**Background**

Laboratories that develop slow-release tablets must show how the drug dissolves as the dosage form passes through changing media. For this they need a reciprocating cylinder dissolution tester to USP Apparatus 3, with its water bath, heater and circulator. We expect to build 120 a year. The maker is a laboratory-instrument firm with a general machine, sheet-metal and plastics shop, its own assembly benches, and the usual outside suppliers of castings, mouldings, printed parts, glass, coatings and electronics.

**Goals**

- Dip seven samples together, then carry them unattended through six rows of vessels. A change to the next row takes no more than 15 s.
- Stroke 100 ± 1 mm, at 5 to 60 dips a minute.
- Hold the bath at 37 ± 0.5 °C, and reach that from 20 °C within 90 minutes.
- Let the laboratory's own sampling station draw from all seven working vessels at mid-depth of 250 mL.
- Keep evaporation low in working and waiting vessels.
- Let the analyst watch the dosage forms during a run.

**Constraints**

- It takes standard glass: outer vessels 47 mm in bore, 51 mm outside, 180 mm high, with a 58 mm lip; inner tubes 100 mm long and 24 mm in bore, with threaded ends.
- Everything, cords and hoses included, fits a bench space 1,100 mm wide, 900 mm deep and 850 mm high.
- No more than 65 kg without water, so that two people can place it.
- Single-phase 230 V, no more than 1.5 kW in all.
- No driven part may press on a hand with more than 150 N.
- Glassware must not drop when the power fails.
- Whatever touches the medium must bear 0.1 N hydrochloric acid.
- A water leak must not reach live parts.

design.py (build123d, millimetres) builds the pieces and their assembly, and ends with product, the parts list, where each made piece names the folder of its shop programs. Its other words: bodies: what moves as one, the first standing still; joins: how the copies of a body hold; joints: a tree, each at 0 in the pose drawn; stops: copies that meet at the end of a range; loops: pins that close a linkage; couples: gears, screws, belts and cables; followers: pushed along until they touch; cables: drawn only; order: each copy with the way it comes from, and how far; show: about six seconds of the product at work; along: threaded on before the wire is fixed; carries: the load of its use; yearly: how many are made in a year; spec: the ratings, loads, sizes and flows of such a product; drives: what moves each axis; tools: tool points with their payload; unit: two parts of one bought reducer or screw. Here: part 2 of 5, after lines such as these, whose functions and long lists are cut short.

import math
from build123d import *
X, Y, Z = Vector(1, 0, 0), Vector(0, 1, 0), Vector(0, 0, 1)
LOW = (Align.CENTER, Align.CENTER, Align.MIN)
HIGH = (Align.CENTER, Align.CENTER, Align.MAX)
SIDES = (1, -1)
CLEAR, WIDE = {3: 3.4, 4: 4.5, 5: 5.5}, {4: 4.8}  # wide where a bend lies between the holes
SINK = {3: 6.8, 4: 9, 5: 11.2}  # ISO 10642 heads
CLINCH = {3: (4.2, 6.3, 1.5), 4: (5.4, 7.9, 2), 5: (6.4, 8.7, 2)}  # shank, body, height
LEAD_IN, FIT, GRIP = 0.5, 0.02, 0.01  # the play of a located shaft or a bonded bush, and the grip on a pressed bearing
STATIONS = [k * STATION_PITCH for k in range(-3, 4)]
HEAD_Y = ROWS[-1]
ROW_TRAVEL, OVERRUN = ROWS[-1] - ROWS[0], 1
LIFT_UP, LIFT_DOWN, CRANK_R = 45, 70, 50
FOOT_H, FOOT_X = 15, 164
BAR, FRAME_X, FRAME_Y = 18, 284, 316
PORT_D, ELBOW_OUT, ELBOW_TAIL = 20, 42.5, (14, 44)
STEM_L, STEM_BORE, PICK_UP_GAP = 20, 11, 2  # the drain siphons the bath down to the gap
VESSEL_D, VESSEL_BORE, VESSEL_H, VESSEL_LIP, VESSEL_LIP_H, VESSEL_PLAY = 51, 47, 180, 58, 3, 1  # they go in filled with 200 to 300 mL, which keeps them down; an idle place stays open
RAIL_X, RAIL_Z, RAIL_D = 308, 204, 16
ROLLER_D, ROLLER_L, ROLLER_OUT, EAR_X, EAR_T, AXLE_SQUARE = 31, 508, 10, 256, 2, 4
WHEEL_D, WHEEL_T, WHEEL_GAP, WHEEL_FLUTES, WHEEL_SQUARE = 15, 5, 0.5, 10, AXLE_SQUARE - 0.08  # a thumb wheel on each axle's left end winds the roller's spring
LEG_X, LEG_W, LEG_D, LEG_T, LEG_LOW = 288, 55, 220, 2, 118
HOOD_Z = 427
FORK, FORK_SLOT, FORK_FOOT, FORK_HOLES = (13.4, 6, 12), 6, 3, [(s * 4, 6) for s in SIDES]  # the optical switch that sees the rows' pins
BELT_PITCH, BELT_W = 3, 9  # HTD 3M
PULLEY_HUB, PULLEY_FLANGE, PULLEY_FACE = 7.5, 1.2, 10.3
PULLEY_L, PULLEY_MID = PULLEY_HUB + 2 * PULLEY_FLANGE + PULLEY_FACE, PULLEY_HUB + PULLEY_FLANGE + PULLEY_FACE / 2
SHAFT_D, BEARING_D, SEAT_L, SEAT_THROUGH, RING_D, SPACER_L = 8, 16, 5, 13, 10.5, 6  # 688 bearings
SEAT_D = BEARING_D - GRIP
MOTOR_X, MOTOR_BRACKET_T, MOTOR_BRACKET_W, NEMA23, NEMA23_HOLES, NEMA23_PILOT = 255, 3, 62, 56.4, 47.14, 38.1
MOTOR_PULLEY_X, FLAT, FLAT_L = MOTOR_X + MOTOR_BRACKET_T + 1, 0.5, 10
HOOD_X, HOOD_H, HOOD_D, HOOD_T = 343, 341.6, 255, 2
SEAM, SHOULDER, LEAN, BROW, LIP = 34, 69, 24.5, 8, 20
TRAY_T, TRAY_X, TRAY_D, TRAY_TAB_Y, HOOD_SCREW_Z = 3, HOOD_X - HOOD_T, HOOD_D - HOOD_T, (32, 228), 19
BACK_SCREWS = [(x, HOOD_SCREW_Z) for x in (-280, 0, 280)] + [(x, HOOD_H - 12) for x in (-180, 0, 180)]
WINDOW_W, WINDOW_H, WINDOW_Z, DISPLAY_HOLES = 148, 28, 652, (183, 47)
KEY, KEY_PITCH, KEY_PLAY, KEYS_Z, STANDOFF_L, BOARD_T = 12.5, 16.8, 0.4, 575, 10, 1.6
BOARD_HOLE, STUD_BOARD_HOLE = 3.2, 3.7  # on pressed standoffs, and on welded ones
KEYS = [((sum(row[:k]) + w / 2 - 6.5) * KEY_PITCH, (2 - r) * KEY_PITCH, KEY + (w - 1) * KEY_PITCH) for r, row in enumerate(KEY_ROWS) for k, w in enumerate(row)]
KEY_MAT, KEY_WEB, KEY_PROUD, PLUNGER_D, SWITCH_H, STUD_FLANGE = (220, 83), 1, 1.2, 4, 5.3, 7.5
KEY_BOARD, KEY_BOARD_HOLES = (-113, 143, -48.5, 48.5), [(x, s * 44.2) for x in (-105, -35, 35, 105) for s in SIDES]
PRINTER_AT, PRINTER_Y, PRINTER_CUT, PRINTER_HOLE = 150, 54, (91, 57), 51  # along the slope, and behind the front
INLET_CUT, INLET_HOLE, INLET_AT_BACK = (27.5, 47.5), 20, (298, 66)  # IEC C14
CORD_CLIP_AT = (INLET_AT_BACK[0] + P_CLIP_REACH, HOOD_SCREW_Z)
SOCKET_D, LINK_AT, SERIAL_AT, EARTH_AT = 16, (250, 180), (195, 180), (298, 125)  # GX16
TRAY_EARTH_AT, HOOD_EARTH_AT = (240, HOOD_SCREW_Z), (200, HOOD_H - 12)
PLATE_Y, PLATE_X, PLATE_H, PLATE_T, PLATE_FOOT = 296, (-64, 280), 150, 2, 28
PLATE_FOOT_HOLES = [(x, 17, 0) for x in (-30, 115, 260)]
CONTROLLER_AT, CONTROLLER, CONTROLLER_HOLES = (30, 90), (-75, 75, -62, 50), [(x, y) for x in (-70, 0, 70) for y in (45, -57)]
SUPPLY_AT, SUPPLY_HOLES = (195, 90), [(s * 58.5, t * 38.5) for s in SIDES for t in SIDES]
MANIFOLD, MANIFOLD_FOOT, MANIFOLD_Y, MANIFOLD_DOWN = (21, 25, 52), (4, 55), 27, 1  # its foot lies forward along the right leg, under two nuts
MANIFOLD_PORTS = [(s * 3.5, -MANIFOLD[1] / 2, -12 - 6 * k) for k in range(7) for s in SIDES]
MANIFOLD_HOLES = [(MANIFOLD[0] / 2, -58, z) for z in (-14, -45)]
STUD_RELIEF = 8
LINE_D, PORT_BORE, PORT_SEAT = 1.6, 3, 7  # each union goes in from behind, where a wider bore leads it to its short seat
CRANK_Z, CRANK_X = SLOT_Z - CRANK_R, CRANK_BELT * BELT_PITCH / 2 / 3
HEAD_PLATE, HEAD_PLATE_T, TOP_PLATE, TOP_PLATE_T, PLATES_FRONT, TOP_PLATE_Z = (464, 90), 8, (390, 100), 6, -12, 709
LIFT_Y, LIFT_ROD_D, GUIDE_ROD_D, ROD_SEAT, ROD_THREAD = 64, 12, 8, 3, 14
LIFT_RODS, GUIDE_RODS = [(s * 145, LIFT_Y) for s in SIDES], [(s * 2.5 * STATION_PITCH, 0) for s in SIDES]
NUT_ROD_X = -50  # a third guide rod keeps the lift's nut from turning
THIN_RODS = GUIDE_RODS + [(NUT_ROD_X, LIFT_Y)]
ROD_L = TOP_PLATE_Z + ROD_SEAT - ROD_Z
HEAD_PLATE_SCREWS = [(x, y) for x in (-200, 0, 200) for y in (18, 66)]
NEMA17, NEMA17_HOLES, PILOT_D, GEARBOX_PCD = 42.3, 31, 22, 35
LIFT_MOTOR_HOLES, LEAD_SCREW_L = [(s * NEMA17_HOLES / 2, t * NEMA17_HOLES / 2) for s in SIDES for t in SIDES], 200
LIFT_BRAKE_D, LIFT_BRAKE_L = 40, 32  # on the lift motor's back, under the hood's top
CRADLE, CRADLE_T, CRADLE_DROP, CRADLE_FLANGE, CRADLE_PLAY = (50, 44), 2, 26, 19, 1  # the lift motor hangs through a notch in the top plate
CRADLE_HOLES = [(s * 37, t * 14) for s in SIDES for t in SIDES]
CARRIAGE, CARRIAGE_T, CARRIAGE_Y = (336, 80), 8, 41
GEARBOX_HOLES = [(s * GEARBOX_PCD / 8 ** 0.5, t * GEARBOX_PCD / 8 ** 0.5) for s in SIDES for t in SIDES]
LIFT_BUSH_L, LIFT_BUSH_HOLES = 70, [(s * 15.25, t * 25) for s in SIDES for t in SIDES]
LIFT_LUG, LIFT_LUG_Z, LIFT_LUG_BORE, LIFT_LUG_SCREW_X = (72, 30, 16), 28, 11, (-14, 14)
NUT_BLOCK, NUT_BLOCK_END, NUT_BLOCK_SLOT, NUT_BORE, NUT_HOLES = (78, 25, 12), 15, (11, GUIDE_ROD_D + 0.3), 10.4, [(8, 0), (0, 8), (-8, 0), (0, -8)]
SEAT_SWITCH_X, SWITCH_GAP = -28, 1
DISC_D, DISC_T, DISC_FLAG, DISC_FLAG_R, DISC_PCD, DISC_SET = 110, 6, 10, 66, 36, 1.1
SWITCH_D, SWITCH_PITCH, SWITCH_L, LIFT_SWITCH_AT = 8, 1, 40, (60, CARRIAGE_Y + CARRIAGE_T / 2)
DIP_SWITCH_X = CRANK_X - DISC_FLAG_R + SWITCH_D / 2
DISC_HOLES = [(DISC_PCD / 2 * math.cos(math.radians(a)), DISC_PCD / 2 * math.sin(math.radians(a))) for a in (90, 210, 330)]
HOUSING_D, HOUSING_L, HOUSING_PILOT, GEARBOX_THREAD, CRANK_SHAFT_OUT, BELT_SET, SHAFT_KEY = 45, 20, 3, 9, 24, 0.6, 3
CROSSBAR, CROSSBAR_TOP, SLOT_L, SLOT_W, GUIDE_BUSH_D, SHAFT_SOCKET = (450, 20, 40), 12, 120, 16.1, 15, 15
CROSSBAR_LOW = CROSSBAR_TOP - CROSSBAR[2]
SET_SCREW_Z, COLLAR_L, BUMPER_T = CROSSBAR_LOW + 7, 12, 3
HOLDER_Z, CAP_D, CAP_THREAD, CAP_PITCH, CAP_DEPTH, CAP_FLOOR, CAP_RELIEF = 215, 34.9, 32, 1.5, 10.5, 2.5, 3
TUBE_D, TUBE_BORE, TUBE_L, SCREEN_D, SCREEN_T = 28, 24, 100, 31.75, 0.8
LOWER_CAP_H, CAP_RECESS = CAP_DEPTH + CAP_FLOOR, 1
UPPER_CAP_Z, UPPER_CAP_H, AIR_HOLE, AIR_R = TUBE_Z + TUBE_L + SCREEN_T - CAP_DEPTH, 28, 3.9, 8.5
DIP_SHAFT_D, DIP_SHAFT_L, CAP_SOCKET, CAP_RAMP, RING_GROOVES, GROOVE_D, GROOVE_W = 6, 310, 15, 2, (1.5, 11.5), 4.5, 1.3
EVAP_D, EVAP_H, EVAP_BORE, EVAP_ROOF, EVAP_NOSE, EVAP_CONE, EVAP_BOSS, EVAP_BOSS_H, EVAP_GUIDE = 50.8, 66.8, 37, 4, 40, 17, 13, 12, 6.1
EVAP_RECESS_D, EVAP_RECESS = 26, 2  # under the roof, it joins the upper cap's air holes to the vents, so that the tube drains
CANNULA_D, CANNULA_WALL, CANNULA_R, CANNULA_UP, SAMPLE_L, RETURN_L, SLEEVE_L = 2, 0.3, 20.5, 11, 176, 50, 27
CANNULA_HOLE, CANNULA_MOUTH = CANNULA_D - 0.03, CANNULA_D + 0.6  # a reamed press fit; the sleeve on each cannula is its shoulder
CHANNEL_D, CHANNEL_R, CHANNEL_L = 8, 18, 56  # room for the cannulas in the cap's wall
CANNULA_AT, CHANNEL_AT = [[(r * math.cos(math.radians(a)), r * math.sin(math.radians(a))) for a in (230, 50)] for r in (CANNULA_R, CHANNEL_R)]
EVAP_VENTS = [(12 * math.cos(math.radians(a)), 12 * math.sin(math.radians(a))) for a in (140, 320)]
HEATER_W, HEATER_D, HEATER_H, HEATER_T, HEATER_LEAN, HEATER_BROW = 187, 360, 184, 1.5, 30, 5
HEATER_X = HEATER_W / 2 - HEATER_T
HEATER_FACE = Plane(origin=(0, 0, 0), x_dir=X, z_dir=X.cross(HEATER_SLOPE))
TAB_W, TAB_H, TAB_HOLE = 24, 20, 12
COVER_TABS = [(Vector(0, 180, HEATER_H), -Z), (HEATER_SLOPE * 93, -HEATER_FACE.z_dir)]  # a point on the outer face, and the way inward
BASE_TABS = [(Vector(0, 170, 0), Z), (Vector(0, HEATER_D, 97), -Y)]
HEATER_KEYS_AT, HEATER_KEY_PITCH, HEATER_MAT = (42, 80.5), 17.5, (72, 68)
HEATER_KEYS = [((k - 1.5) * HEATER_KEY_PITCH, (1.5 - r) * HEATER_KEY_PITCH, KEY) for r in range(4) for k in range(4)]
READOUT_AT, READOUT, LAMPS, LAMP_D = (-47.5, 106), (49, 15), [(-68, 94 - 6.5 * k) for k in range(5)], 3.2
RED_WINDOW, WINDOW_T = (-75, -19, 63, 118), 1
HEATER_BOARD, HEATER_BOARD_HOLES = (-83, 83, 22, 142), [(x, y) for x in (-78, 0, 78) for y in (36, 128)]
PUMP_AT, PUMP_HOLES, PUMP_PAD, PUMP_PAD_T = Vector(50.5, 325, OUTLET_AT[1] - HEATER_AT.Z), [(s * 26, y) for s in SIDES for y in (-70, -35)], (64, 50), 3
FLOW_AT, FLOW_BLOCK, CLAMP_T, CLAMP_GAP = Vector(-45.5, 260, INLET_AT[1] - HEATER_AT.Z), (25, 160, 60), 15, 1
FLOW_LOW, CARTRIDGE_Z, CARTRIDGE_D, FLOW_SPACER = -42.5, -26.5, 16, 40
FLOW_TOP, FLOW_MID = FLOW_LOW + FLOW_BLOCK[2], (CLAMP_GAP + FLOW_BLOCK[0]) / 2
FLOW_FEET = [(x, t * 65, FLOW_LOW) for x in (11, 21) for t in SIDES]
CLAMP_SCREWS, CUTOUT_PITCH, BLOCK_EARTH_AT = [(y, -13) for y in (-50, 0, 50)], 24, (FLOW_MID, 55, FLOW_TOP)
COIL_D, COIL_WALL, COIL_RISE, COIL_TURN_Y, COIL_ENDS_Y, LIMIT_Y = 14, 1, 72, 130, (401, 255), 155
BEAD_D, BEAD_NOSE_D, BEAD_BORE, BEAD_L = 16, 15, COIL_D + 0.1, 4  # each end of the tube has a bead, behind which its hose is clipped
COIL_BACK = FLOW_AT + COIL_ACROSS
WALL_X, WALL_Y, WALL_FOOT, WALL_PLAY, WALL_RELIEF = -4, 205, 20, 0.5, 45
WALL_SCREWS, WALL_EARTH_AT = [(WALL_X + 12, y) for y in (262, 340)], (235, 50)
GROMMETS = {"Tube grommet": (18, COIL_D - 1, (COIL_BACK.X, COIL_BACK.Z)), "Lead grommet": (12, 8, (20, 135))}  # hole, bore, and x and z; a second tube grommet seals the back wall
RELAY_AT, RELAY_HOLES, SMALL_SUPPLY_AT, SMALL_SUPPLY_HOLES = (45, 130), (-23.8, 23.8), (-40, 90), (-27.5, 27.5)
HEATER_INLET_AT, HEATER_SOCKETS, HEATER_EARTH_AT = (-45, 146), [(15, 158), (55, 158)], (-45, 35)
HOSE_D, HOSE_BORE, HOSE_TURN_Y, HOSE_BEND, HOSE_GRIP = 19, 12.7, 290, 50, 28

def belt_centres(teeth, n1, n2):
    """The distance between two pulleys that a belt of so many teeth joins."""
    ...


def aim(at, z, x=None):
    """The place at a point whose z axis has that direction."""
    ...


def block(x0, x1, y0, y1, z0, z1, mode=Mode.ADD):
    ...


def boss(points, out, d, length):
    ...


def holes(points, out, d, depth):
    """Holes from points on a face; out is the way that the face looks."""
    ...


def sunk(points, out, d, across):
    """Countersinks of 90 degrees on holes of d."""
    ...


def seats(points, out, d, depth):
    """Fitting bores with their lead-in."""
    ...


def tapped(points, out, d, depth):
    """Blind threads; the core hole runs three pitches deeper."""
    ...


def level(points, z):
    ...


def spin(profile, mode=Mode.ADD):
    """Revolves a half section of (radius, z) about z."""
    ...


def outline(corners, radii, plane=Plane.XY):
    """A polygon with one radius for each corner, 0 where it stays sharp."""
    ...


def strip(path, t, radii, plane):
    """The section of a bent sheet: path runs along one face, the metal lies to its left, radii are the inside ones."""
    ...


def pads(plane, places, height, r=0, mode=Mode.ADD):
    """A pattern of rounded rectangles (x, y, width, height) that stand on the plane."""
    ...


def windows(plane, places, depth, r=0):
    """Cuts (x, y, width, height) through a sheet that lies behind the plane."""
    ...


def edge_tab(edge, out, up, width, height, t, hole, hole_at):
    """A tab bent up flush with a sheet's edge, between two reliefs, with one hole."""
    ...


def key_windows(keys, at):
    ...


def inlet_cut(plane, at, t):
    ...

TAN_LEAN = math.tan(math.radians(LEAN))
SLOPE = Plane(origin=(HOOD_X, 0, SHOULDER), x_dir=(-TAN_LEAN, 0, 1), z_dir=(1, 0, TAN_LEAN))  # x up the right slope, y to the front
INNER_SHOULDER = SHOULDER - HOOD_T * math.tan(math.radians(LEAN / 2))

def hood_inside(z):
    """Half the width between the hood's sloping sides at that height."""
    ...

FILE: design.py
def make_hood_front():
    """Front, brow, top and rear lip in one sheet; its edges follow the sloping sides."""
    brow_z, top = HOOD_H - BROW, hood_inside(HOOD_H)
    corners = [(TRAY_X, SEAM + 0.5), (TRAY_X, INNER_SHOULDER), (hood_inside(brow_z), brow_z)]
    with BuildPart() as brow:
        with BuildSketch(Plane.YZ.offset(-TRAY_X)):
            with Locations((BROW, brow_z)):
                Circle(BROW)
                Circle(BROW - HOOD_T, mode=Mode.SUBTRACT)
                Rectangle(BROW, BROW, align=(Align.MAX, Align.MIN), mode=Mode.INTERSECT)
        extrude(amount=2 * TRAY_X)
        for a in range(-15, 106, 15):
            ray = Vector(0, -math.cos(math.radians(a)), math.sin(math.radians(a)))
            with BuildSketch(Plane(origin=Vector(0, BROW, brow_z) + ray * (BROW - HOOD_T / 2), x_dir=X, z_dir=X.cross(ray))):
                Rectangle(2 * hood_inside(brow_z + BROW * ray.Z), 3 * HOOD_T)
        loft(mode=Mode.INTERSECT)
    with BuildPart() as front:
        extrude(outline(corners + [(-x, z) for x, z in corners[::-1]], [0, HOOD_T, 0, 0, HOOD_T, 0], Plane.XZ), amount=HOOD_T, dir=Y)
        add(brow.part)
        extrude(strip([(TRAY_D, HOOD_H - LIP), (TRAY_D, HOOD_H), (BROW, HOOD_H)], HOOD_T, [HOOD_T], Plane.YZ), amount=top, both=True)
        windows(Plane.XZ, [(0, WINDOW_Z - HOOD_Z, WINDOW_W, WINDOW_H)], HOOD_T, 1)
        windows(Plane.XZ, key_windows(KEYS, (0, KEYS_Z - HOOD_Z)), HOOD_T, 1.9)
        holes([(x, TRAY_D, z) for x, z in BACK_SCREWS[3:]], Y, CLINCH[4][0], HOOD_T)
        holes([(HOOD_EARTH_AT[0], TRAY_D, HOOD_EARTH_AT[1])], Y, 4, HOOD_T)
    return front.part


def hood_side():
    top = (HOOD_X - (HOOD_H - SHOULDER) * TAN_LEAN, HOOD_H)
    with BuildPart() as side:
        extrude(strip([(HOOD_X, 0), (HOOD_X, SHOULDER), top], HOOD_T, [HOOD_T], Plane.XZ), amount=HOOD_D, dir=Y)
        ends = side.edges().group_by(Axis.Y)[0].filter_by(GeomType.LINE).sort_by(Axis.Z)
        fillet([ends[0], ends[-1]], BROW)
        holes([(HOOD_X, y, HOOD_SCREW_Z) for y in TRAY_TAB_Y], X, CLEAR[4], HOOD_T)
    return side.part


def make_right_hood_side():
    with BuildPart() as side:
        add(hood_side())
        windows(SLOPE, [(PRINTER_AT, SLOPE.y_dir.Y * PRINTER_Y, *PRINTER_CUT)], HOOD_T, 1)
        holes([SLOPE.origin + SLOPE.x_dir * (PRINTER_AT + s * PRINTER_HOLE) + Y * PRINTER_Y for s in SIDES], SLOPE.z_dir, CLINCH[3][0], HOOD_T)
    return side.part


def make_left_hood_side():
    with BuildPart() as side:
        add(mirror(hood_side(), Plane.YZ, mode=Mode.PRIVATE))
    return side.part


def make_hood_back():
    """About the lower edge of its inner face."""
    play, outside = 0.5, Plane(origin=(0, HOOD_T, 0), x_dir=-X, z_dir=Y)
    corners = [(TRAY_X - play, 0), (TRAY_X - play, INNER_SHOULDER), (hood_inside(HOOD_H) - play, HOOD_H)]
    with BuildPart() as back:
        extrude(outline(corners + [(-x, z) for x, z in corners[::-1]], [1] * 6, Plane.XZ), amount=HOOD_T, dir=Y)
        holes([(x, HOOD_T, z) for x, z in BACK_SCREWS + [CORD_CLIP_AT]], Y, CLEAR[4], HOOD_T)
        holes([(x, HOOD_T, z) for x, z in (LINK_AT, SERIAL_AT)], Y, SOCKET_D + 0.3, HOOD_T)
        holes([(EARTH_AT[0], HOOD_T, EARTH_AT[1])], Y, 4, HOOD_T)
        inlet_cut(outside, (-INLET_AT_BACK[0], INLET_AT_BACK[1]), HOOD_T)
        windows(outside, [(x, z, 4, 40) for z in (70, 245) for x in range(-180, 181, 20)], HOOD_T, 1.9)  # vents: air enters low and leaves high
    return back.part


def make_electronics_plate():
    with BuildPart() as plate:
        extrude(strip([(0, PLATE_H), (0, 0), (PLATE_FOOT, 0)], PLATE_T, [PLATE_T], Plane.YZ.offset(PLATE_X[0])), amount=PLATE_X[1] - PLATE_X[0], dir=X)
        holes(PLATE_FOOT_HOLES, -Z, CLINCH[5][0], PLATE_T)
        holes([(CONTROLLER_AT[0] + x, 0, CONTROLLER_AT[1] + z) for x, z in CONTROLLER_HOLES], -Y, CLINCH[3][0], PLATE_T)
        holes([(SUPPLY_AT[0] + x, 0, SUPPLY_AT[1] + z) for x, z in SUPPLY_HOLES], -Y, CLEAR[3], PLATE_T)
    return plate.part


MANIFOLD_BACKS = [(x, -y, z) for x, y, z in MANIFOLD_PORTS]


def make_manifold():
    """Fourteen steel tubes pass through it. A sleeve joins each line to a front end; the rear ends take the sampling station's lines."""
    (w, depth, h), (t, length) = MANIFOLD, MANIFOLD_FOOT
    with BuildPart() as manifold:
        Box(w, depth, h, align=HIGH)
        block(w / 2, w / 2 + t, -depth / 2 - length, depth / 2, -h, 0)
        holes(MANIFOLD_PORTS, -Y, CANNULA_HOLE, PORT_SEAT)
        holes(MANIFOLD_BACKS, Y, PORT_BORE, depth - PORT_SEAT)
        holes(MANIFOLD_HOLES, -X, CLEAR[4], t)
        sunk(moved_by(MANIFOLD_HOLES, X * t), X, CLEAR[4], STUD_RELIEF)  # room for the studs' flanges
    return manifold.part


def key_mat_parts(keys, size, panel):
    """The keys in front of a mat's web, and the web with its plungers and ribs; z = 0 is the panel's inner face."""
    with BuildPart() as front:
        pads(Plane.XY, [(x, y, w, KEY) for x, y, w in keys], panel + KEY_PROUD, 1.5)
    with BuildPart() as back:
        Box(*size, KEY_WEB, align=HIGH)
        boss(level(keys, 0), -Z, PLUNGER_D, STANDOFF_L - SWITCH_H)
        with GridLocations(size[0] - 2, 0, 2, 1):
            Box(2, size[1], STANDOFF_L, align=HIGH)
    return front.part, back.part


def make_key_mat():
    with BuildPart() as mat:
        add(key_mat_parts(KEYS, KEY_MAT, HOOD_T))
        holes(level(KEY_BOARD_HOLES, 0), Z, STUD_FLANGE + 0.2, KEY_WEB)  # notches that locate it on the board's studs
    return mat.part


def make_heater_key_mat():
    with BuildPart() as mat:
        add(key_mat_parts(HEATER_KEYS, HEATER_MAT, HEATER_T))
    return mat.part


def circuit_board(edges, mounting, hole):
    with BuildPart() as board:
        block(*edges, 0, BOARD_T)
        holes(level(mounting, BOARD_T), Z, hole, BOARD_T)
    return board.part


def make_controller_board():
    return circuit_board(CONTROLLER, CONTROLLER_HOLES, BOARD_HOLE)


def make_keyboard_board():
    return circuit_board(KEY_BOARD, KEY_BOARD_HOLES, STUD_BOARD_HOLE)


def make_heater_board():
    return circuit_board(HEATER_BOARD, HEATER_BOARD_HOLES, STUD_BOARD_HOLE)


# Lift and dip drive

SHAFT_BUSH_D = 7.94  # 5/16 inch


def rod_seats(z, out, t):
    for rods, d in ((LIFT_RODS, LIFT_ROD_D), (THIN_RODS, GUIDE_ROD_D)):
        holes(level(rods, z), out, CLEAR[5], t)
        seats(level(rods, z), out, d + FIT, ROD_SEAT)


def make_head_plate():
    with BuildPart() as plate:
        block(-HEAD_PLATE[0] / 2, HEAD_PLATE[0] / 2, PLATES_FRONT, PLATES_FRONT + HEAD_PLATE[1], 0, HEAD_PLATE_T)
        seats([(x, 0, HEAD_PLATE_T) for x in STATIONS], Z, SHAFT_BUSH_D, HEAD_PLATE_T)
        rod_seats(HEAD_PLATE_T, Z, HEAD_PLATE_T)
        holes(level(HEAD_PLATE_SCREWS, HEAD_PLATE_T), Z, 5, HEAD_PLATE_T)
    return plate.part


CRADLE_THREADS = [(x, LIFT_Y + y, 0) for x, y in CRADLE_HOLES]


def top_plate_blank():
    with BuildPart() as blank:
        block(-TOP_PLATE[0] / 2, TOP_PLATE[0] / 2, PLATES_FRONT, PLATES_FRONT + TOP_PLATE[1], 0, TOP_PLATE_T)
        windows(Plane.XY.offset(TOP_PLATE_T), [(0, LIFT_Y + 3, CRADLE[0] + 2 * (CRADLE_T + CRADLE_PLAY), CRADLE[1] + 12)], TOP_PLATE_T, 3)
    return blank.part


def make_top_plate():
    with BuildPart() as plate:
        add(top_plate_blank())
        rod_seats(0, -Z, TOP_PLATE_T)
        holes(CRADLE_THREADS, -Z, 4, TOP_PLATE_T)
        holes([(*LIFT_SWITCH_AT, 0)], -Z, SWITCH_D + 0.3, TOP_PLATE_T)
    return plate.part


def make_motor_cradle():
    """A hat section about the lift motor's seat; its flanges lie on the top plate."""
    t, x, top = CRADLE_T, CRADLE[0] / 2, CRADLE_DROP + CRADLE_T
    with BuildPart() as cradle:
        extrude(strip([(x + CRADLE_FLANGE, top), (x, top), (x, 0), (-x, 0), (-x, top), (-x - CRADLE_FLANGE, top)], t, [t] * 4, Plane.XZ), amount=CRADLE[1] / 2, both=True)
        holes([(0, 0, 0)], Z, PILOT_D + 0.3, t)
        holes(level(LIFT_MOTOR_HOLES, 0), Z, CLEAR[3], t)
        holes(level(CRADLE_HOLES, top), Z, WIDE[4], t)
    return cradle.part


def rod(d):
    with BuildPart() as part:
        Cylinder(d / 2, ROD_L, align=LOW)
        chamfer(part.edges().filter_by(GeomType.CIRCLE), LEAD_IN)
        tapped([(0, 0, 0)], -Z, 5, ROD_THREAD)
        tapped([(0, 0, ROD_L)], Z, 5, ROD_THREAD)
    return part.part


def make_lift_rod():
    return rod(LIFT_ROD_D)


def make_guide_rod():
    return rod(GUIDE_ROD_D)


CARRIAGE_PILOTS = [(s * CRANK_X, 0, 0) for s in (-1, 1)]
CARRIAGE_SUNK, CARRIAGE_TAPPED = [[(middle + x, 0, z) for x, z in GEARBOX_HOLES] for middle, _, _ in CARRIAGE_PILOTS]
CARRIAGE_BOLTS = [(rod_x + x, 0, z) for rod_x, _ in LIFT_RODS for x, z in LIFT_BUSH_HOLES] + [(x, 0, LIFT_LUG_Z) for x in LIFT_LUG_SCREW_X]


def make_carriage_plate():
    """The right crank's pilot lies in a short slot, along which the belt is tightened."""
    with BuildPart() as plate:
        block(-CARRIAGE[0] / 2, CARRIAGE[0] / 2, 0, CARRIAGE_T, -CARRIAGE[1] / 2, CARRIAGE[1] / 2)
        holes(CARRIAGE_PILOTS[:1], -Y, PILOT_D + FIT, CARRIAGE_T)
        with BuildSketch(Plane.XZ):
            with Locations((CRANK_X, 0)):
                SlotOverall(PILOT_D + FIT + 2 * BELT_SET, PILOT_D + FIT)
        extrude(amount=-CARRIAGE_T, mode=Mode.SUBTRACT)
        holes(CARRIAGE_TAPPED, -Y, 4, CARRIAGE_T)
        holes(CARRIAGE_SUNK, -Y, CLEAR[4], CARRIAGE_T)
        sunk(CARRIAGE_SUNK, -Y, CLEAR[4], SINK[4])
        holes(CARRIAGE_BOLTS, -Y, CLEAR[5], CARRIAGE_T)
        holes([(DIP_SWITCH_X, 0, 0)], -Y, SWITCH_D + 0.3, CARRIAGE_T)
    return plate.part


LIFT_LUG_HOLES, LIFT_LUG_THREAD = [(x, -LIFT_LUG[1] / 2, 0) for x in LIFT_LUG_SCREW_X], 9


def make_lift_lug():
    """The lead screw passes through it freely."""
    with BuildPart() as lug:
        Box(*LIFT_LUG)
        seats([(0, 0, LIFT_LUG[2] / 2)], Z, LIFT_LUG_BORE, LIFT_LUG[2])
        tapped(LIFT_LUG_HOLES, -Y, 5, LIFT_LUG_THREAD)
    return lug.part


def make_nut_block():
    """About the screw's axis, on the face that carries the lug. The nut's flange bears on it from below."""
    length, w, h = NUT_BLOCK
    with BuildPart() as body:
        block(NUT_BLOCK_END - length, NUT_BLOCK_END, -w / 2, w / 2, -h, 0)
        seats([(0, 0, -h)], -Z, NUT_BORE, h)
        holes(level(NUT_HOLES, 0), Z, 3, h)
        holes([(SEAT_SWITCH_X, 0, 0)], Z, SWITCH_D, h)
        with BuildSketch():
            with Locations((NUT_ROD_X, 0)):
                SlotOverall(*NUT_BLOCK_SLOT)
        extrude(amount=-h, mode=Mode.SUBTRACT)
    return body.part


DISC_PIN_HOLE = SHAFT_D - FIT


def make_crank_disc():
    """It turns on its pin within the slots, by half a belt tooth each way, to bring the two cranks into phase."""
    with BuildPart() as disc:
        Cylinder(DISC_D / 2, DISC_T, align=LOW)
        block(-DISC_FLAG_R, 0, -DISC_FLAG / 2, DISC_FLAG / 2, 0, DISC_T)  # the home switch sees metal only here, at the top of the stroke
        holes([(0, 0, DISC_T)], Z, DISC_PIN_HOLE, DISC_T)
        holes([(0, CRANK_R, DISC_T)], Z, 5, DISC_T)
        with BuildSketch():
            with PolarLocations(DISC_PCD / 2, len(DISC_HOLES), start_angle=90):
                SlotOverall(WIDE[4] + 2 * DISC_SET, WIDE[4], rotation=90)
        extrude(amount=DISC_T, mode=Mode.SUBTRACT)
    return disc.part


HOUSING_PROFILE = [(PILOT_D / 2 - FIT - LEAD_IN, HOUSING_PILOT), (PILOT_D / 2 - FIT, HOUSING_PILOT - LEAD_IN), (PILOT_D / 2 - FIT, 0), (HOUSING_D / 2, 0), (HOUSING_D / 2, -HOUSING_L)]


def make_crank_housing():
    with BuildPart() as housing:
        spin([(0, -HOUSING_L), (0, HOUSING_PILOT), *HOUSING_PROFILE])
        holes([(0, 0, HOUSING_PILOT)], Z, SEAT_THROUGH, HOUSING_L + HOUSING_PILOT)
        seats([(0, 0, HOUSING_PILOT)], Z, SEAT_D, SEAT_L)
        seats([(0, 0, -HOUSING_L)], -Z, SEAT_D, SEAT_L)
        holes(level(GEARBOX_HOLES, 0), Z, 4 + 2 * BELT_SET, HOUSING_L)
    return housing.part


CRANK_SHAFT_PROFILE = [(SHAFT_D / 2 - LEAD_IN, CRANK_SHAFT_OUT), (SHAFT_D / 2, CRANK_SHAFT_OUT - LEAD_IN), (SHAFT_D / 2, -HOUSING_L), (RING_D / 2, -HOUSING_L), (RING_D / 2, -HOUSING_L - 2)]


def make_crank_shaft():
    with BuildPart() as shaft:
        spin([(0, -HOUSING_L - 2), (0, CRANK_SHAFT_OUT), *CRANK_SHAFT_PROFILE])
    return shaft.part


CROSSBAR_SOCKETS = [(x, 0, CROSSBAR_LOW) for x in STATIONS]
CROSSBAR_SET_SCREWS = [(x, -CROSSBAR[1] / 2, SET_SCREW_Z) for x in STATIONS]


def make_crossbar():
    with BuildPart() as bar:
        block(-CROSSBAR[0] / 2, CROSSBAR[0] / 2, -CROSSBAR[1] / 2, CROSSBAR[1] / 2, CROSSBAR_LOW, CROSSBAR_TOP)
        with BuildSketch(Plane.XZ):
            with GridLocations(2 * CRANK_X, 0, 2, 1):
                SlotOverall(SLOT_L, SLOT_W)
        extrude(amount=CROSSBAR[1] / 2, both=True, mode=Mode.SUBTRACT)
        seats(level(GUIDE_RODS, CROSSBAR_LOW), -Z, GUIDE_BUSH_D + FIT, CROSSBAR[2])
        sunk(level(GUIDE_RODS, CROSSBAR_TOP), Z, GUIDE_BUSH_D + FIT, GUIDE_BUSH_D + FIT + 2 * LEAD_IN)
        seats(CROSSBAR_SOCKETS, -Z, DIP_SHAFT_D + FIT, SHAFT_SOCKET)
        holes(CROSSBAR_SET_SCREWS, -Y, 4, CROSSBAR[1] / 2)
    return bar.part


def rubber_ring(bore, d, t):
    with BuildPart() as ring:
        Cylinder(d / 2, t, align=LOW)
        holes([(0, 0, t)], Z, bore, t)
    return ring.part


ROW_BUMPER_T = FRAME_Y - HEAD_Y - LEG_D / 2 - OVERRUN


def make_row_bumper():
    return rubber_ring(RAIL_D + 0.2, 24, ROW_BUMPER_T)


def make_lift_bumper():
    return rubber_ring(LIFT_ROD_D + 0.2, 26, BUMPER_T)


# Sample holders


def make_dip_shaft():
    with BuildPart() as shaft:
        Cylinder(DIP_SHAFT_D / 2, DIP_SHAFT_L, align=LOW)
        chamfer(shaft.edges().filter_by(GeomType.CIRCLE), LEAD_IN)
        for z in RING_GROOVES:
            spin([(GROOVE_D / 2, z), (DIP_SHAFT_D, z), (DIP_SHAFT_D, z + GROOVE_W), (GROOVE_D / 2, z + GROOVE_W)], Mode.SUBTRACT)
    return shaft.part


CAP_SEAT_D = CAP_THREAD + 0.2
CAP_GRIP = DIP_SHAFT_D + 0.1
AIR_HOLES = [(AIR_R * math.cos(math.radians(a)), AIR_R * math.sin(math.radians(a)), UPPER_CAP_H) for a in range(45, 360, 90)]


def tube_cap(height, edge):
    """The mouth is at z = 0; the thread ends in a relief that takes the screen. The chamfers pass the cannulas' tips."""
    with BuildPart() as cap:
        Cylinder(CAP_D / 2, height, align=LOW)
        chamfer(cap.edges().group_by(Axis.Z)[-1], edge)
        chamfer(cap.edges().group_by(Axis.Z)[0], LEAD_IN)
        holes([(0, 0, 0)], -Z, CAP_THREAD, CAP_DEPTH)
        holes([(0, 0, CAP_DEPTH - CAP_RELIEF)], -Z, CAP_SEAT_D, CAP_RELIEF)
    return cap.part


def make_lower_cap():
    with BuildPart() as cap:
        add(tube_cap(LOWER_CAP_H, LEAD_IN))
        holes([(0, 0, 0)], -Z, TUBE_BORE, LOWER_CAP_H)
    return cap.part


def make_upper_cap():
    with BuildPart() as cap:
        add(tube_cap(UPPER_CAP_H, CAP_RAMP))
        holes([(0, 0, 0)], -Z, TUBE_BORE, CAP_DEPTH + CAP_RECESS)
        seats([(0, 0, UPPER_CAP_H)], Z, CAP_GRIP, CAP_SOCKET)  # the shaft seats on its floor; the O-rings are squeezed by a fifth
        holes([(0, 0, UPPER_CAP_H), *AIR_HOLES], Z, AIR_HOLE, UPPER_CAP_H)
    return cap.part


EVAP_NOSE_R = (((EVAP_D - EVAP_NOSE) / 2) ** 2 + EVAP_CONE ** 2) / (EVAP_D - EVAP_NOSE)  # the nose blends into the wall
EVAP_PROFILE = [(EVAP_NOSE / 2, 0), (EVAP_D / 2, EVAP_CONE), (EVAP_D / 2, EVAP_H - 1), (EVAP_D / 2 - 1, EVAP_H), (EVAP_BOSS / 2, EVAP_H), (EVAP_BOSS / 2, EVAP_H + EVAP_BOSS_H - 1), (EVAP_BOSS / 2 - 1, EVAP_H + EVAP_BOSS_H)]


def make_evaporation_cap():
    with BuildPart() as cap:
        with BuildSketch(Plane.XZ):
            with BuildLine():
                RadiusArc(*EVAP_PROFILE[:2], -EVAP_NOSE_R)
                Polyline(*EVAP_PROFILE[1:], (0, EVAP_H + EVAP_BOSS_H), (0, 0), EVAP_PROFILE[0])
            make_face()
        revolve(axis=Axis.Z)
        holes(level(CHANNEL_AT, 0), -Z, CHANNEL_D, CHANNEL_L)
        with Locations(*level(CHANNEL_AT, CHANNEL_L)):
            Cone(CHANNEL_D / 2, 0, 0.3 * CHANNEL_D, align=LOW, mode=Mode.SUBTRACT)
        holes([(0, 0, 0)], -Z, EVAP_BORE, EVAP_H - EVAP_ROOF)
        holes([(0, 0, EVAP_H - EVAP_ROOF)], -Z, EVAP_RECESS_D, EVAP_RECESS)
        holes([(0, 0, EVAP_H + EVAP_BOSS_H)], Z, EVAP_GUIDE, EVAP_H)
        holes(level(CANNULA_AT, EVAP_H), Z, CANNULA_HOLE, EVAP_H - CHANNEL_L)
        sunk(level(CANNULA_AT, EVAP_H), Z, CANNULA_HOLE, CANNULA_MOUTH)
        holes(level(EVAP_VENTS, EVAP_H), Z, AIR_HOLE, EVAP_ROOF)
    return cap.part


def cannula(length):
    with BuildPart() as tube:
        Cylinder(CANNULA_D / 2, length, align=HIGH)
        Hole(CANNULA_D / 2 - CANNULA_WALL)
    return tube.part


def make_sample_cannula():
    return cannula(SAMPLE_L)


def make_return_cannula():
    return cannula(RETURN_L)


# Heater and circulator

HEATER_BACK = Plane(origin=(0, HEATER_D, 0), x_dir=-X, z_dir=Y)


def heater_tabs(tabs):
    for at, inward in tabs:
        for s in SIDES:
            edge_tab(at + X * s * HEATER_X, X * s, inward, TAB_W, TAB_H, HEATER_T, CLINCH[4][0], TAB_HOLE)


def make_heater_cover():
    with BuildPart() as cover:
        extrude(strip([(HEATER_D, HEATER_H), (HEATER_LEAN, HEATER_H), (0, 0)], HEATER_T, [HEATER_BROW], Plane.YZ), amount=HEATER_X, both=True)
        heater_tabs(COVER_TABS)
        windows(HEATER_FACE, key_windows(HEATER_KEYS, HEATER_KEYS_AT), HEATER_T, 1.9)
        windows(HEATER_FACE, [(*READOUT_AT, *READOUT)], HEATER_T, 1)
        holes([HEATER_FACE.from_local_coords(p) for p in LAMPS], HEATER_FACE.z_dir, LAMP_D, HEATER_T)
    return cover.part


def make_heater_base():
    floor = lambda points, d: holes(level(points, 0), -Z, d, HEATER_T)
    back = lambda points, d: holes([(x, HEATER_D, z) for x, z in points], Y, d, HEATER_T)
    with BuildPart() as base:
        extrude(strip([(2.2, 0), (HEATER_D, 0), (HEATER_D, HEATER_H - HEATER_T - 0.4)], HEATER_T, [HEATER_T], Plane.YZ), amount=HEATER_X, both=True)
        heater_tabs(BASE_TABS)
        floor([(PUMP_AT.X + x, PUMP_AT.Y + y) for x, y in PUMP_HOLES] + [(FLOW_AT.X + x, FLOW_AT.Y + y) for x, y, _ in FLOW_FEET] + WALL_SCREWS, CLEAR[4])
        floor([(RELAY_AT[0], RELAY_AT[1] + y) for y in RELAY_HOLES], CLINCH[4][0])
        floor([(SMALL_SUPPLY_AT[0] + x, SMALL_SUPPLY_AT[1]) for x in SMALL_SUPPLY_HOLES], CLEAR[3])
        windows(Plane.XY.offset(HEATER_T), [(x, 180, 4, 30) for x in range(0, 61, 10)], HEATER_T, 1.9)  # air inlet
        windows(Plane.XY.offset(HEATER_T), [(x, y, 4, 24) for x in range(25, 76, 10) for y in (228, 320)], HEATER_T, 1.9)  # a leak runs out here
        windows(HEATER_BACK, [(-x, 122, 4, 30) for x in range(25, 66, 10)] + [(-x, 150, 4, 30) for x in (-84, -76)], HEATER_T, 1.9)  # air outlets
        back([(PUMP_AT.X, PUMP_AT.Z)], HOSE_D + 3)
        back([(FLOW_AT.X, FLOW_AT.Z)], GROMMETS["Tube grommet"][0])
        back(HEATER_SOCKETS, SOCKET_D + 0.3)
        back([HEATER_EARTH_AT], 4)
        inlet_cut(HEATER_BACK, (-HEATER_INLET_AT[0], HEATER_INLET_AT[1]), HEATER_T)
    return base.part


HEATER_SIDE_HOLES = [at + inward * TAB_HOLE for at, inward in COVER_TABS + BASE_TABS]


def make_heater_side():
    with BuildPart() as side:
        extrude(outline([(0, 0), (HEATER_D, 0), (HEATER_D, HEATER_H), (HEATER_LEAN, HEATER_H)], [1, 2 * HEATER_T, 1, HEATER_BROW + HEATER_T], Plane.YZ), amount=HEATER_T, dir=X)
        holes(HEATER_SIDE_HOLES, -X, CLEAR[4], HEATER_T)
    return side.part


def make_readout_window():
    """One red pane lies behind the readout and the five lamps."""
    with BuildPart() as pane:
        block(*RED_WINDOW, -WINDOW_T, 0)
    return pane.part


def make_pump_pad():
    with BuildPart() as pad:
        with BuildSketch():
            with Locations((0, (PUMP_HOLES[0][1] + PUMP_HOLES[1][1]) / 2)):
                RectangleRounded(*PUMP_PAD, 3)
        extrude(amount=PUMP_PAD_T)
        holes(level(PUMP_HOLES, 0), -Z, CLEAR[4], PUMP_PAD_T)
    return pad.part


def make_heater_partition():
    """It stands on a bead of silicone sealant."""
    t, top, rear = HEATER_T, HEATER_H - HEATER_T - WALL_PLAY, HEATER_D - 2 * HEATER_T - WALL_PLAY
    start = WALL_Y + WALL_RELIEF
    with BuildPart() as wall:
        extrude(strip([(WALL_X, rear), (WALL_X, WALL_Y), (HEATER_X - WALL_PLAY, WALL_Y)], t, [t], Plane.XY.offset(t)), amount=top - t)
        block(WALL_X, WALL_X + t, start - t, rear, t, 4 * t, Mode.SUBTRACT)
        extrude(strip([(WALL_X, 4 * t), (WALL_X, t), (WALL_X + WALL_FOOT, t)], t, [t], Plane.XZ.offset(-start)), amount=rear - start, dir=Y)
        holes(level(WALL_SCREWS, t), -Z, CLINCH[4][0], t)
        holes([(WALL_X, *WALL_EARTH_AT)], -X, 4, t)
        for hole, _, (x, z) in GROMMETS.values():
            holes([(x, WALL_Y, z)], -Y, hole, t)
    return wall.part


FOOT_THREAD, CUTOUT_THREAD, CLAMP_THREAD = 8, 6, 12
CUTOUT_HOLES = [(0, s * CUTOUT_PITCH / 2, 0) for s in SIDES]
CUTOUT_AT = Vector(FLOW_MID, 0, FLOW_TOP)
GROOVES = [(0, COIL_D), (CARTRIDGE_Z, CARTRIDGE_D)]  # z and diameter; both are laid in heat-conducting paste


def block_half(x0, x1):
    length = FLOW_BLOCK[1]
    block(x0, x1, -length / 2, length / 2, FLOW_LOW, FLOW_TOP)
    for z, d in GROOVES:
        holes([(0, length / 2, z)], Y, d, length)


def make_heater_block():
    """About the middle of the tube's seat. It is left bare, and has its own earth screw."""
    with BuildPart() as body:
        block_half(CLAMP_GAP / 2, CLAMP_GAP / 2 + FLOW_BLOCK[0])
        tapped([(CLAMP_GAP / 2, y, z) for y, z in CLAMP_SCREWS], -X, 5, CLAMP_THREAD)
        tapped(FLOW_FEET, -Z, 4, FOOT_THREAD)
        tapped([CUTOUT_AT + p for p in CUTOUT_HOLES], Z, 3, CUTOUT_THREAD)
        tapped([BLOCK_EARTH_AT], Z, 4, FOOT_THREAD)
    return body.part

def make_block_clamp():
    with BuildPart() as clamp:
        block_half(-CLAMP_GAP / 2, -CLAMP_GAP / 2 - CLAMP_T)
        holes([(-CLAMP_GAP / 2, y, z) for y, z in CLAMP_SCREWS], X, CLEAR[5], CLAMP_T)
    return clamp.part


def tube_along(route, d, bore):
    """A tube along straights (start, end, None) and arcs (start, end, first direction)."""
    with BuildPart() as tube:
        with BuildLine() as path:
            for start, end, way in route:
                TangentArc(start, end, tangent=way) if way else Line(start, end)
        with BuildSketch(Plane(origin=route[0][0], z_dir=Vector(route[0][1]) - Vector(route[0][0]))):
            Circle(d / 2)
            Circle(bore / 2, mode=Mode.SUBTRACT)
        sweep(path=path.wire())
    return tube.part


COIL_CORNERS = [Vector(p.X, y, p.Z) for p, y in ((FLOW_AT, COIL_ENDS_Y[0]), (FLOW_AT, COIL_TURN_Y), (COIL_BACK, COIL_TURN_Y), (COIL_BACK, COIL_ENDS_Y[1]))]


def make_heater_tube():
    """A hairpin with no joint on the live side: one end lies behind the partition, the other outside the sealed back wall."""
    return tube_along(list(zip(COIL_CORNERS, COIL_CORNERS[1:], (None, -Y, None))), COIL_D, COIL_D - 2 * COIL_WALL)


def make_hose_bead():
    """A ring that is fused to the tube round its mouth, which lies at z = 0."""
    bore, r = BEAD_BORE / 2, BEAD_D / 2
    with BuildPart() as bead:
        spin([(bore, 0), (BEAD_NOSE_D / 2, 0), (r, BEAD_L / 2), (r, BEAD_L), (bore, BEAD_L)])
    return bead.part


# Bought parts


def make_screw(standard, d, length):
    """Button head (ISO 7380), cap (ISO 4762), countersunk (ISO 10642) and set screws (ISO 4026)."""
    r, tip = d / 2, 0.12 * d
    shank = [(0, -length), (r - tip, -length), (r, tip - length)]
    if standard == "ISO7380":
        rim, top, key = 0.95 * d, 0.55 * d, {3: 2, 4: 2.5, 5: 3}[d]
        head = [(r, 0), (rim, 0), (rim, 0.15 * top), (0.9 * rim, 0.42 * top), (0.68 * rim, 0.76 * top), (0.44 * rim, top)]
    elif standard == "ISO4762":
        rim, top, key = {3: 2.75, 4: 3.5, 5: 4.25}[d], d, d - 1 if d > 3 else 2.5
        head = [(r, 0), (rim, 0), (rim, 0.9 * top), (rim - 0.1 * top, top)]
    elif standard == "ISO10642":
        top, key = 0, {3: 2, 4: 2.5, 5: 3}[d]
        head = [(r, r - 1.12 * d), (1.12 * d, 0)]
    else:
        top, key, head = 0, r, [(r, 0)]
    with BuildPart() as screw:
        spin([*shank, *head, (0, top)])
        with BuildSketch(Plane.XY.offset(top)):
            RegularPolygon(key / 2, 6, major_radius=False)
        extrude(amount=-0.4 * d, mode=Mode.SUBTRACT)
    return screw.part


def hexagon(across, z0, z1):
    with BuildSketch(Plane.XY.offset(z0)) as section:
        RegularPolygon(across / 2, 6, major_radius=False)
    extrude(section.sketch, amount=z1 - z0, dir=Z)


def make_nut(d, across, height):
    """Hexagon nuts and tapped spacers."""
    with BuildPart() as nut:
        hexagon(across, 0, height)
        holes([(0, 0, height)], Z, d, height)
    return nut.part


def make_lock_nut():
    with BuildPart() as nut:
        hexagon(7, 0, 3.2)
        Cylinder(3.3, 5, align=LOW)
        holes([(0, 0, 5)], Z, 4, 5)
    return nut.part


def make_ring(bore, d, length):
    """Washers, sleeves, round standoffs and the rings of bearings."""
    with BuildPart() as ring:
        Cylinder(d / 2, length, align=LOW)
        holes([(0, 0, length)], Z, bore, length)
    return ring.part


def make_pin(d, length):
    with BuildPart() as pin:
        Cylinder(d / 2, length, align=LOW)
        chamfer(pin.edges().group_by(Axis.Z)[-1], 0.1 * d)
    return pin.part


def make_clinch_nut(d):
    shank, body, height = CLINCH[d]
    with BuildPart() as nut:
        spin([(d / 2, -0.9), (shank / 2, -0.9), (shank / 2, 0), (body / 2, 0), (body / 2, height), (d / 2, height)])
    return nut.part


def make_weld_standoff():
    with BuildPart() as stud:
        spin([(0, 0), (STUD_FLANGE / 2, 0), (STUD_FLANGE / 2, 0.8), (2.75, 0.8), (2.75, STANDOFF_L), (0, STANDOFF_L)])
        holes([(0, 0, STANDOFF_L)], Z, 3, 7)
    return stud.part


def make_weld_stud():
    with BuildPart() as stud:
        spin([(0, 0), (2.75, 0), (2.75, 1), (2, 1), (2, 9.6), (1.6, 10), (0, 10)])
    return stud.part


def make_o_ring(bore, cord):
    with BuildPart() as ring:
        Torus((bore + cord) / 2, cord / 2)
    return ring.part


def make_foot(d, sole, height):
    with BuildPart() as foot:
        with Locations((0, 0, -height)):
            Cone(sole / 2, d / 2, height, align=LOW)
    return foot.part


def make_levelling_foot():
    with BuildPart() as foot:
        add(make_foot(20, 16.8, FOOT_H))
        fillet(foot.edges().group_by(Axis.Z)[0], 3)
        Cylinder(3, BAR, align=LOW)
    return foot.part


def make_ball_bush(shaft, d, length):
    with BuildPart() as bush:
        Cylinder(d / 2, length)
        chamfer(bush.edges().filter_by(GeomType.CIRCLE), 0.02 * d)
        Hole(shaft / 2 + 0.02)
    return bush.part


def make_lift_bush():
    """SC12LUU: the shaft runs along y, 15 above the seat."""
    with BuildPart() as housing:
        extrude(outline([(-21, 0), (21, 0), (21, 24), (9.5, 24), (7.5, 28), (-7.5, 28), (-9.5, 24), (-21, 24)], [], Plane.XZ), amount=LIFT_BUSH_L / 2, both=True)
        holes([(0, LIFT_BUSH_L / 2, 15)], Y, LIFT_ROD_D + 0.04, LIFT_BUSH_L)
        holes(level(LIFT_BUSH_HOLES, 0), -Z, 4.3, 28)
        holes(level(LIFT_BUSH_HOLES, 0), -Z, 5, 12)
    return housing.part


def make_shaft_bush():
    """A quarter-inch bush on the 6 mm shaft: it steadies the shaft, and leaves the guiding to the rods."""
    r, outer = 6.35 / 2, SHAFT_BUSH_D / 2 + FIT
    with BuildPart() as bush:
        spin([(r, -7.1), (3.7, -7.1), (outer, -6.6), (outer, 0), (6.35, 0), (6.35, 0.8), (r + 0.3, 0.8), (r, 0.5)])
    return bush.part


def make_stop_collar():
    with BuildPart() as collar:
        add(make_ring(LIFT_ROD_D + FIT, 26, COLLAR_L))
        holes([(0, 13, COLLAR_L / 2)], Y, 5, 13)
    return collar.part


def stepper_body(side, top, length):
    with BuildPart() as body:
        block(-side / 2, side / 2, -side / 2, side / 2, top - length, top)
        chamfer(body.edges().filter_by(Axis.Z), 4.5)
        block(-8, 8, -side / 2 - 5, -side / 2, top - length + 2, top - length + 9)  # keyed socket for the lead
    return body.part


def make_row_motor():
    corners = [(s * NEMA23_HOLES / 2, t * NEMA23_HOLES / 2, 0) for s in SIDES for t in SIDES]
    with BuildPart() as motor:
        add(stepper_body(NEMA23, 0, 56))
        for x, y, _ in corners:
            block(x * 0.8, x * 1.3, y * 0.8, y * 1.3, -56, -5, Mode.SUBTRACT)
        holes(corners, Z, 5.1, 5)
        boss([(0, 0, 0)], Z, NEMA23_PILOT, 1.6)
        holes([(0, 0, 1.6)], Z, SHAFT_D + 0.1, 41.6)
    return motor.part


def make_motor_shaft(inside, out, keyed=False):
    """With a flat on +x, or with its key on +y."""
    with BuildPart() as shaft:
        spin([(0, -inside), (SHAFT_D / 2, -inside), (SHAFT_D / 2, out - 0.5), (SHAFT_D / 2 - 0.5, out), (0, out)])
        if keyed:
            block(-SHAFT_KEY / 2, SHAFT_KEY / 2, 0, SHAFT_D / 2 + 1.2, out - 15, out - 1)
        else:
            block(SHAFT_D / 2 - FLAT, SHAFT_D, -SHAFT_D, SHAFT_D, out - 16, out, Mode.SUBTRACT)
    return shaft.part


def make_lift_motor():
    with BuildPart() as motor:
        add(stepper_body(NEMA17, 0, 40))
        boss([(0, 0, -40)], -Z, LIFT_BRAKE_D, LIFT_BRAKE_L)  # the spring-applied brake
        boss([(0, 0, 0)], Z, PILOT_D, 2)
        holes([(0, 0, 2)], Z, 8.1, 32)
        holes(level(LIFT_MOTOR_HOLES, 0), Z, 3, 4.5)
    return motor.part


def make_lead_screw():
    with BuildPart() as screw:
        spin([(0, -29.9), (4, -29.9), (4, LEAD_SCREW_L - 0.8), (3.2, LEAD_SCREW_L), (0, LEAD_SCREW_L)])
    return screw.part


def make_lead_nut():
    with BuildPart() as nut:
        spin([(4, -10), (5.1, -10), (5.1, 0), (11, 0), (11, 3.5), (5.1, 3.5), (5.1, 5), (4, 5)])
        holes(level(NUT_HOLES, 3.5), Z, 3.5, 3.5)
    return nut.part


def make_dip_gearmotor():
    with BuildPart() as motor:
        add(stepper_body(NEMA17, -36, 48))
        boss([(0, 0, 0)], -Z, 42, 36)
        boss([(0, 0, 0)], Z, PILOT_D - FIT, 2.5)
        holes([(0, 0, 2.5)], Z, SHAFT_D + 0.1, 22.5)
        holes(level(GEARBOX_HOLES, 0), Z, 4, GEARBOX_THREAD)
    return motor.part


def pitch_radius(teeth):
    return teeth * BELT_PITCH / (2 * math.pi)


def make_pulley(teeth, bore, hub, face_holes=()):
    """The hub's end lies on z = 0; a groove and the set screw lie on +x."""
    r = pitch_radius(teeth) - 0.381
    corners = [(r - depth, u, 2 * math.pi * k / teeth) for k in range(teeth) for u, depth in ((-1.1, 0.06), (-0.75, 1.28), (0.75, 1.28), (1.1, 0.06))]
    with BuildPart() as pulley:
        Cylinder(hub / 2, PULLEY_HUB, align=LOW)
        boss([(0, 0, PULLEY_HUB), (0, 0, PULLEY_L - PULLEY_FLANGE)], Z, round(2 * r + 4), PULLEY_FLANGE)
        extrude(outline([(x * math.cos(a) - u * math.sin(a), x * math.sin(a) + u * math.cos(a)) for x, u, a in corners], [], Plane.XY.offset(PULLEY_HUB + PULLEY_FLANGE)), amount=PULLEY_FACE, dir=Z)
        holes([(0, 0, 0)], -Z, bore, PULLEY_L)
        holes([(hub / 2, 0, PULLEY_HUB / 2)], X, 4, hub / 2)
        if face_holes:
            holes(level(face_holes, PULLEY_L), Z, 4, 11)
            block(-(SHAFT_KEY + FIT) / 2, (SHAFT_KEY + FIT) / 2, 0, bore / 2 + 1.4, 0, PULLEY_L, Mode.SUBTRACT)  # keyway
    return pulley.part


def belt_point(teeth, n1, n2, s, h):
    """The point s along a belt, clockwise from the far side of the first pulley, and h outside its pitch line."""
    r1, r2, c = pitch_radius(n1), pitch_radius(n2), belt_centres(teeth, n1, n2)
    a = math.asin((r1 - r2) / c)
    run, wrap, s = c * math.cos(a), r2 * (math.pi - 2 * a), (s - r1 * (math.pi / 2 + a)) % (teeth * BELT_PITCH)
    if s < run:
        return (r1 + h) * math.sin(a) + s * math.cos(a), (r1 + h) * math.cos(a) - s * math.sin(a)
    if s < run + wrap:
        t = math.pi / 2 - a - (s - run) / r2
        return c + (r2 + h) * math.cos(t), (r2 + h) * math.sin(t)
    if s < 2 * run + wrap:
        s -= run + wrap
        return c + (r2 + h) * math.sin(a) - s * math.cos(a), -(r2 + h) * math.cos(a) - s * math.sin(a)
    t = a - math.pi / 2 - (s - 2 * run - wrap) / r1
    return (r1 + h) * math.cos(t), (r1 + h) * math.sin(t)


def make_belt(teeth, n1, n2):
    c, r1, r2 = belt_centres(teeth, n1, n2), pitch_radius(n1) + 0.8, pitch_radius(n2) + 0.8
    a = math.asin((r1 - r2) / c)
    top1, top2 = (r1 * math.sin(a), r1 * math.cos(a)), (c + r2 * math.sin(a), r2 * math.cos(a))
    inside = [belt_point(teeth, n1, n2, k * BELT_PITCH + u, h) for k in range(teeth) for u, h in ((-1, -0.38), (-0.55, -1.5), (0.55, -1.5), (1, -0.38))]
    with BuildPart() as belt:
        with BuildLine() as back:
            Line(top1, top2)
            ThreePointArc(top2, (c + r2, 0), (top2[0], -top2[1]))
            Line((top2[0], -top2[1]), (top1[0], -top1[1]))
            ThreePointArc((top1[0], -top1[1]), (-r1, 0), top1)
        extrude(Face(back.wire(), [Wire.make_polygon(inside)]), amount=BELT_W, dir=Z)
    return belt.part


def make_switch():
    """An inductive switch M8 x 1; its sensing face lies on z = 0 and looks along +z."""
    with BuildPart() as switch:
        Cylinder(SWITCH_D / 2, SWITCH_L, align=HIGH)
        chamfer(switch.edges().filter_by(GeomType.CIRCLE), 0.5)
    return switch.part


def make_flag_switch():
    """A slotted optical switch that hangs under z = 0; its beam runs along x."""
    w, t, h = FORK
    with BuildPart() as switch:
        Box(w, t, h, align=HIGH)
        block(-w / 2, w / 2, 0, FORK_HOLES[0][1] + t / 2, -FORK_FOOT, 0)
        block(-FORK_SLOT / 2, FORK_SLOT / 2, -t, t, -h, FORK_SLOT - h, Mode.SUBTRACT)
        holes(level(FORK_HOLES, 0), Z, 3.2, FORK_FOOT)
    return switch.part


def make_vessel():
    r, bore, lip = VESSEL_D / 2, VESSEL_BORE / 2, VESSEL_LIP / 2
    with BuildPart() as vessel:
        revolve(outline([(0, -VESSEL_H), (r, -VESSEL_H), (r, -VESSEL_LIP_H), (lip, -VESSEL_LIP_H), (lip, 0), (bore, 0), (bore, 3 - VESSEL_H), (0, 3 - VESSEL_H)], [0, 4, 0, 0, 0, 0, 2], Plane.XZ), Axis.Z)
    return vessel.part


TUBE_THREAD_L = 10


def make_inner_tube():
    r, end = TUBE_D / 2, CAP_THREAD / 2
    half = [(end, 0), (end, TUBE_THREAD_L), (r, TUBE_THREAD_L + 2)]
    with BuildPart() as tube:
        spin([(TUBE_BORE / 2, 0), *half, *[(x, TUBE_L - z) for x, z in half[::-1]], (TUBE_BORE / 2, TUBE_L)])
    return tube.part


def make_screen():
    """20 mesh PP: openings of 0.84 at a pitch of 1.27. It springs past the cap's thread like a liner, at 0.7 % of strain."""
    grid = [(i * 1.27, k * 1.27, 0.84, 0.84) for i in range(-8, 9) for k in range(-8, 9) if math.hypot(i, k) < 8.4]
    with BuildPart() as screen:
        Cylinder(SCREEN_D / 2, SCREEN_T, align=LOW)
        windows(Plane.XY.offset(SCREEN_T), grid, SCREEN_T)
    return screen.part


def make_roller_axle():
    a = AXLE_SQUARE / 2
    with BuildPart() as axle:
        Cylinder(3, 2 * EAR_X - 1)
        block(-a, a, -a, a, -EAR_X - EAR_T - WHEEL_GAP - WHEEL_T, EAR_X + EAR_T + 2)
    return axle.part


def make_tension_wheel():
    with BuildPart() as wheel:
        with BuildSketch():
            Circle(WHEEL_D / 2)
            with PolarLocations(WHEEL_D / 2 + 0.5, WHEEL_FLUTES):
                Circle(1.5, mode=Mode.SUBTRACT)
            Rectangle(WHEEL_SQUARE, WHEEL_SQUARE, mode=Mode.SUBTRACT)
        extrude(amount=WHEEL_T)
    return wheel.part


def make_cover_roller():
    """A spring roller with the evaporation film wound on it."""
    with BuildPart() as roller:
        Cylinder(ROLLER_D / 2, ROLLER_L)
        chamfer(roller.edges().filter_by(GeomType.CIRCLE), 1)
        Cylinder(11.5, ROLLER_L - 30, mode=Mode.SUBTRACT)
        Hole(3.05)
    return roller.part


def bulkhead():
    """The stem and flange that all of the bath's fittings share; z = 0 is the outside of the wall."""
    boss([(0, 0, -STEM_L)], Z, PORT_D, STEM_L + 2)
    hexagon(30, 2, 8)


def barb(tip, way):
    """The ridge on a hose tail, which widens the hose by a tenth."""
    with Locations(aim(tip, way)):
        Cone(0.55 * HOSE_BORE, HOSE_BORE / 2, 5, align=HIGH)
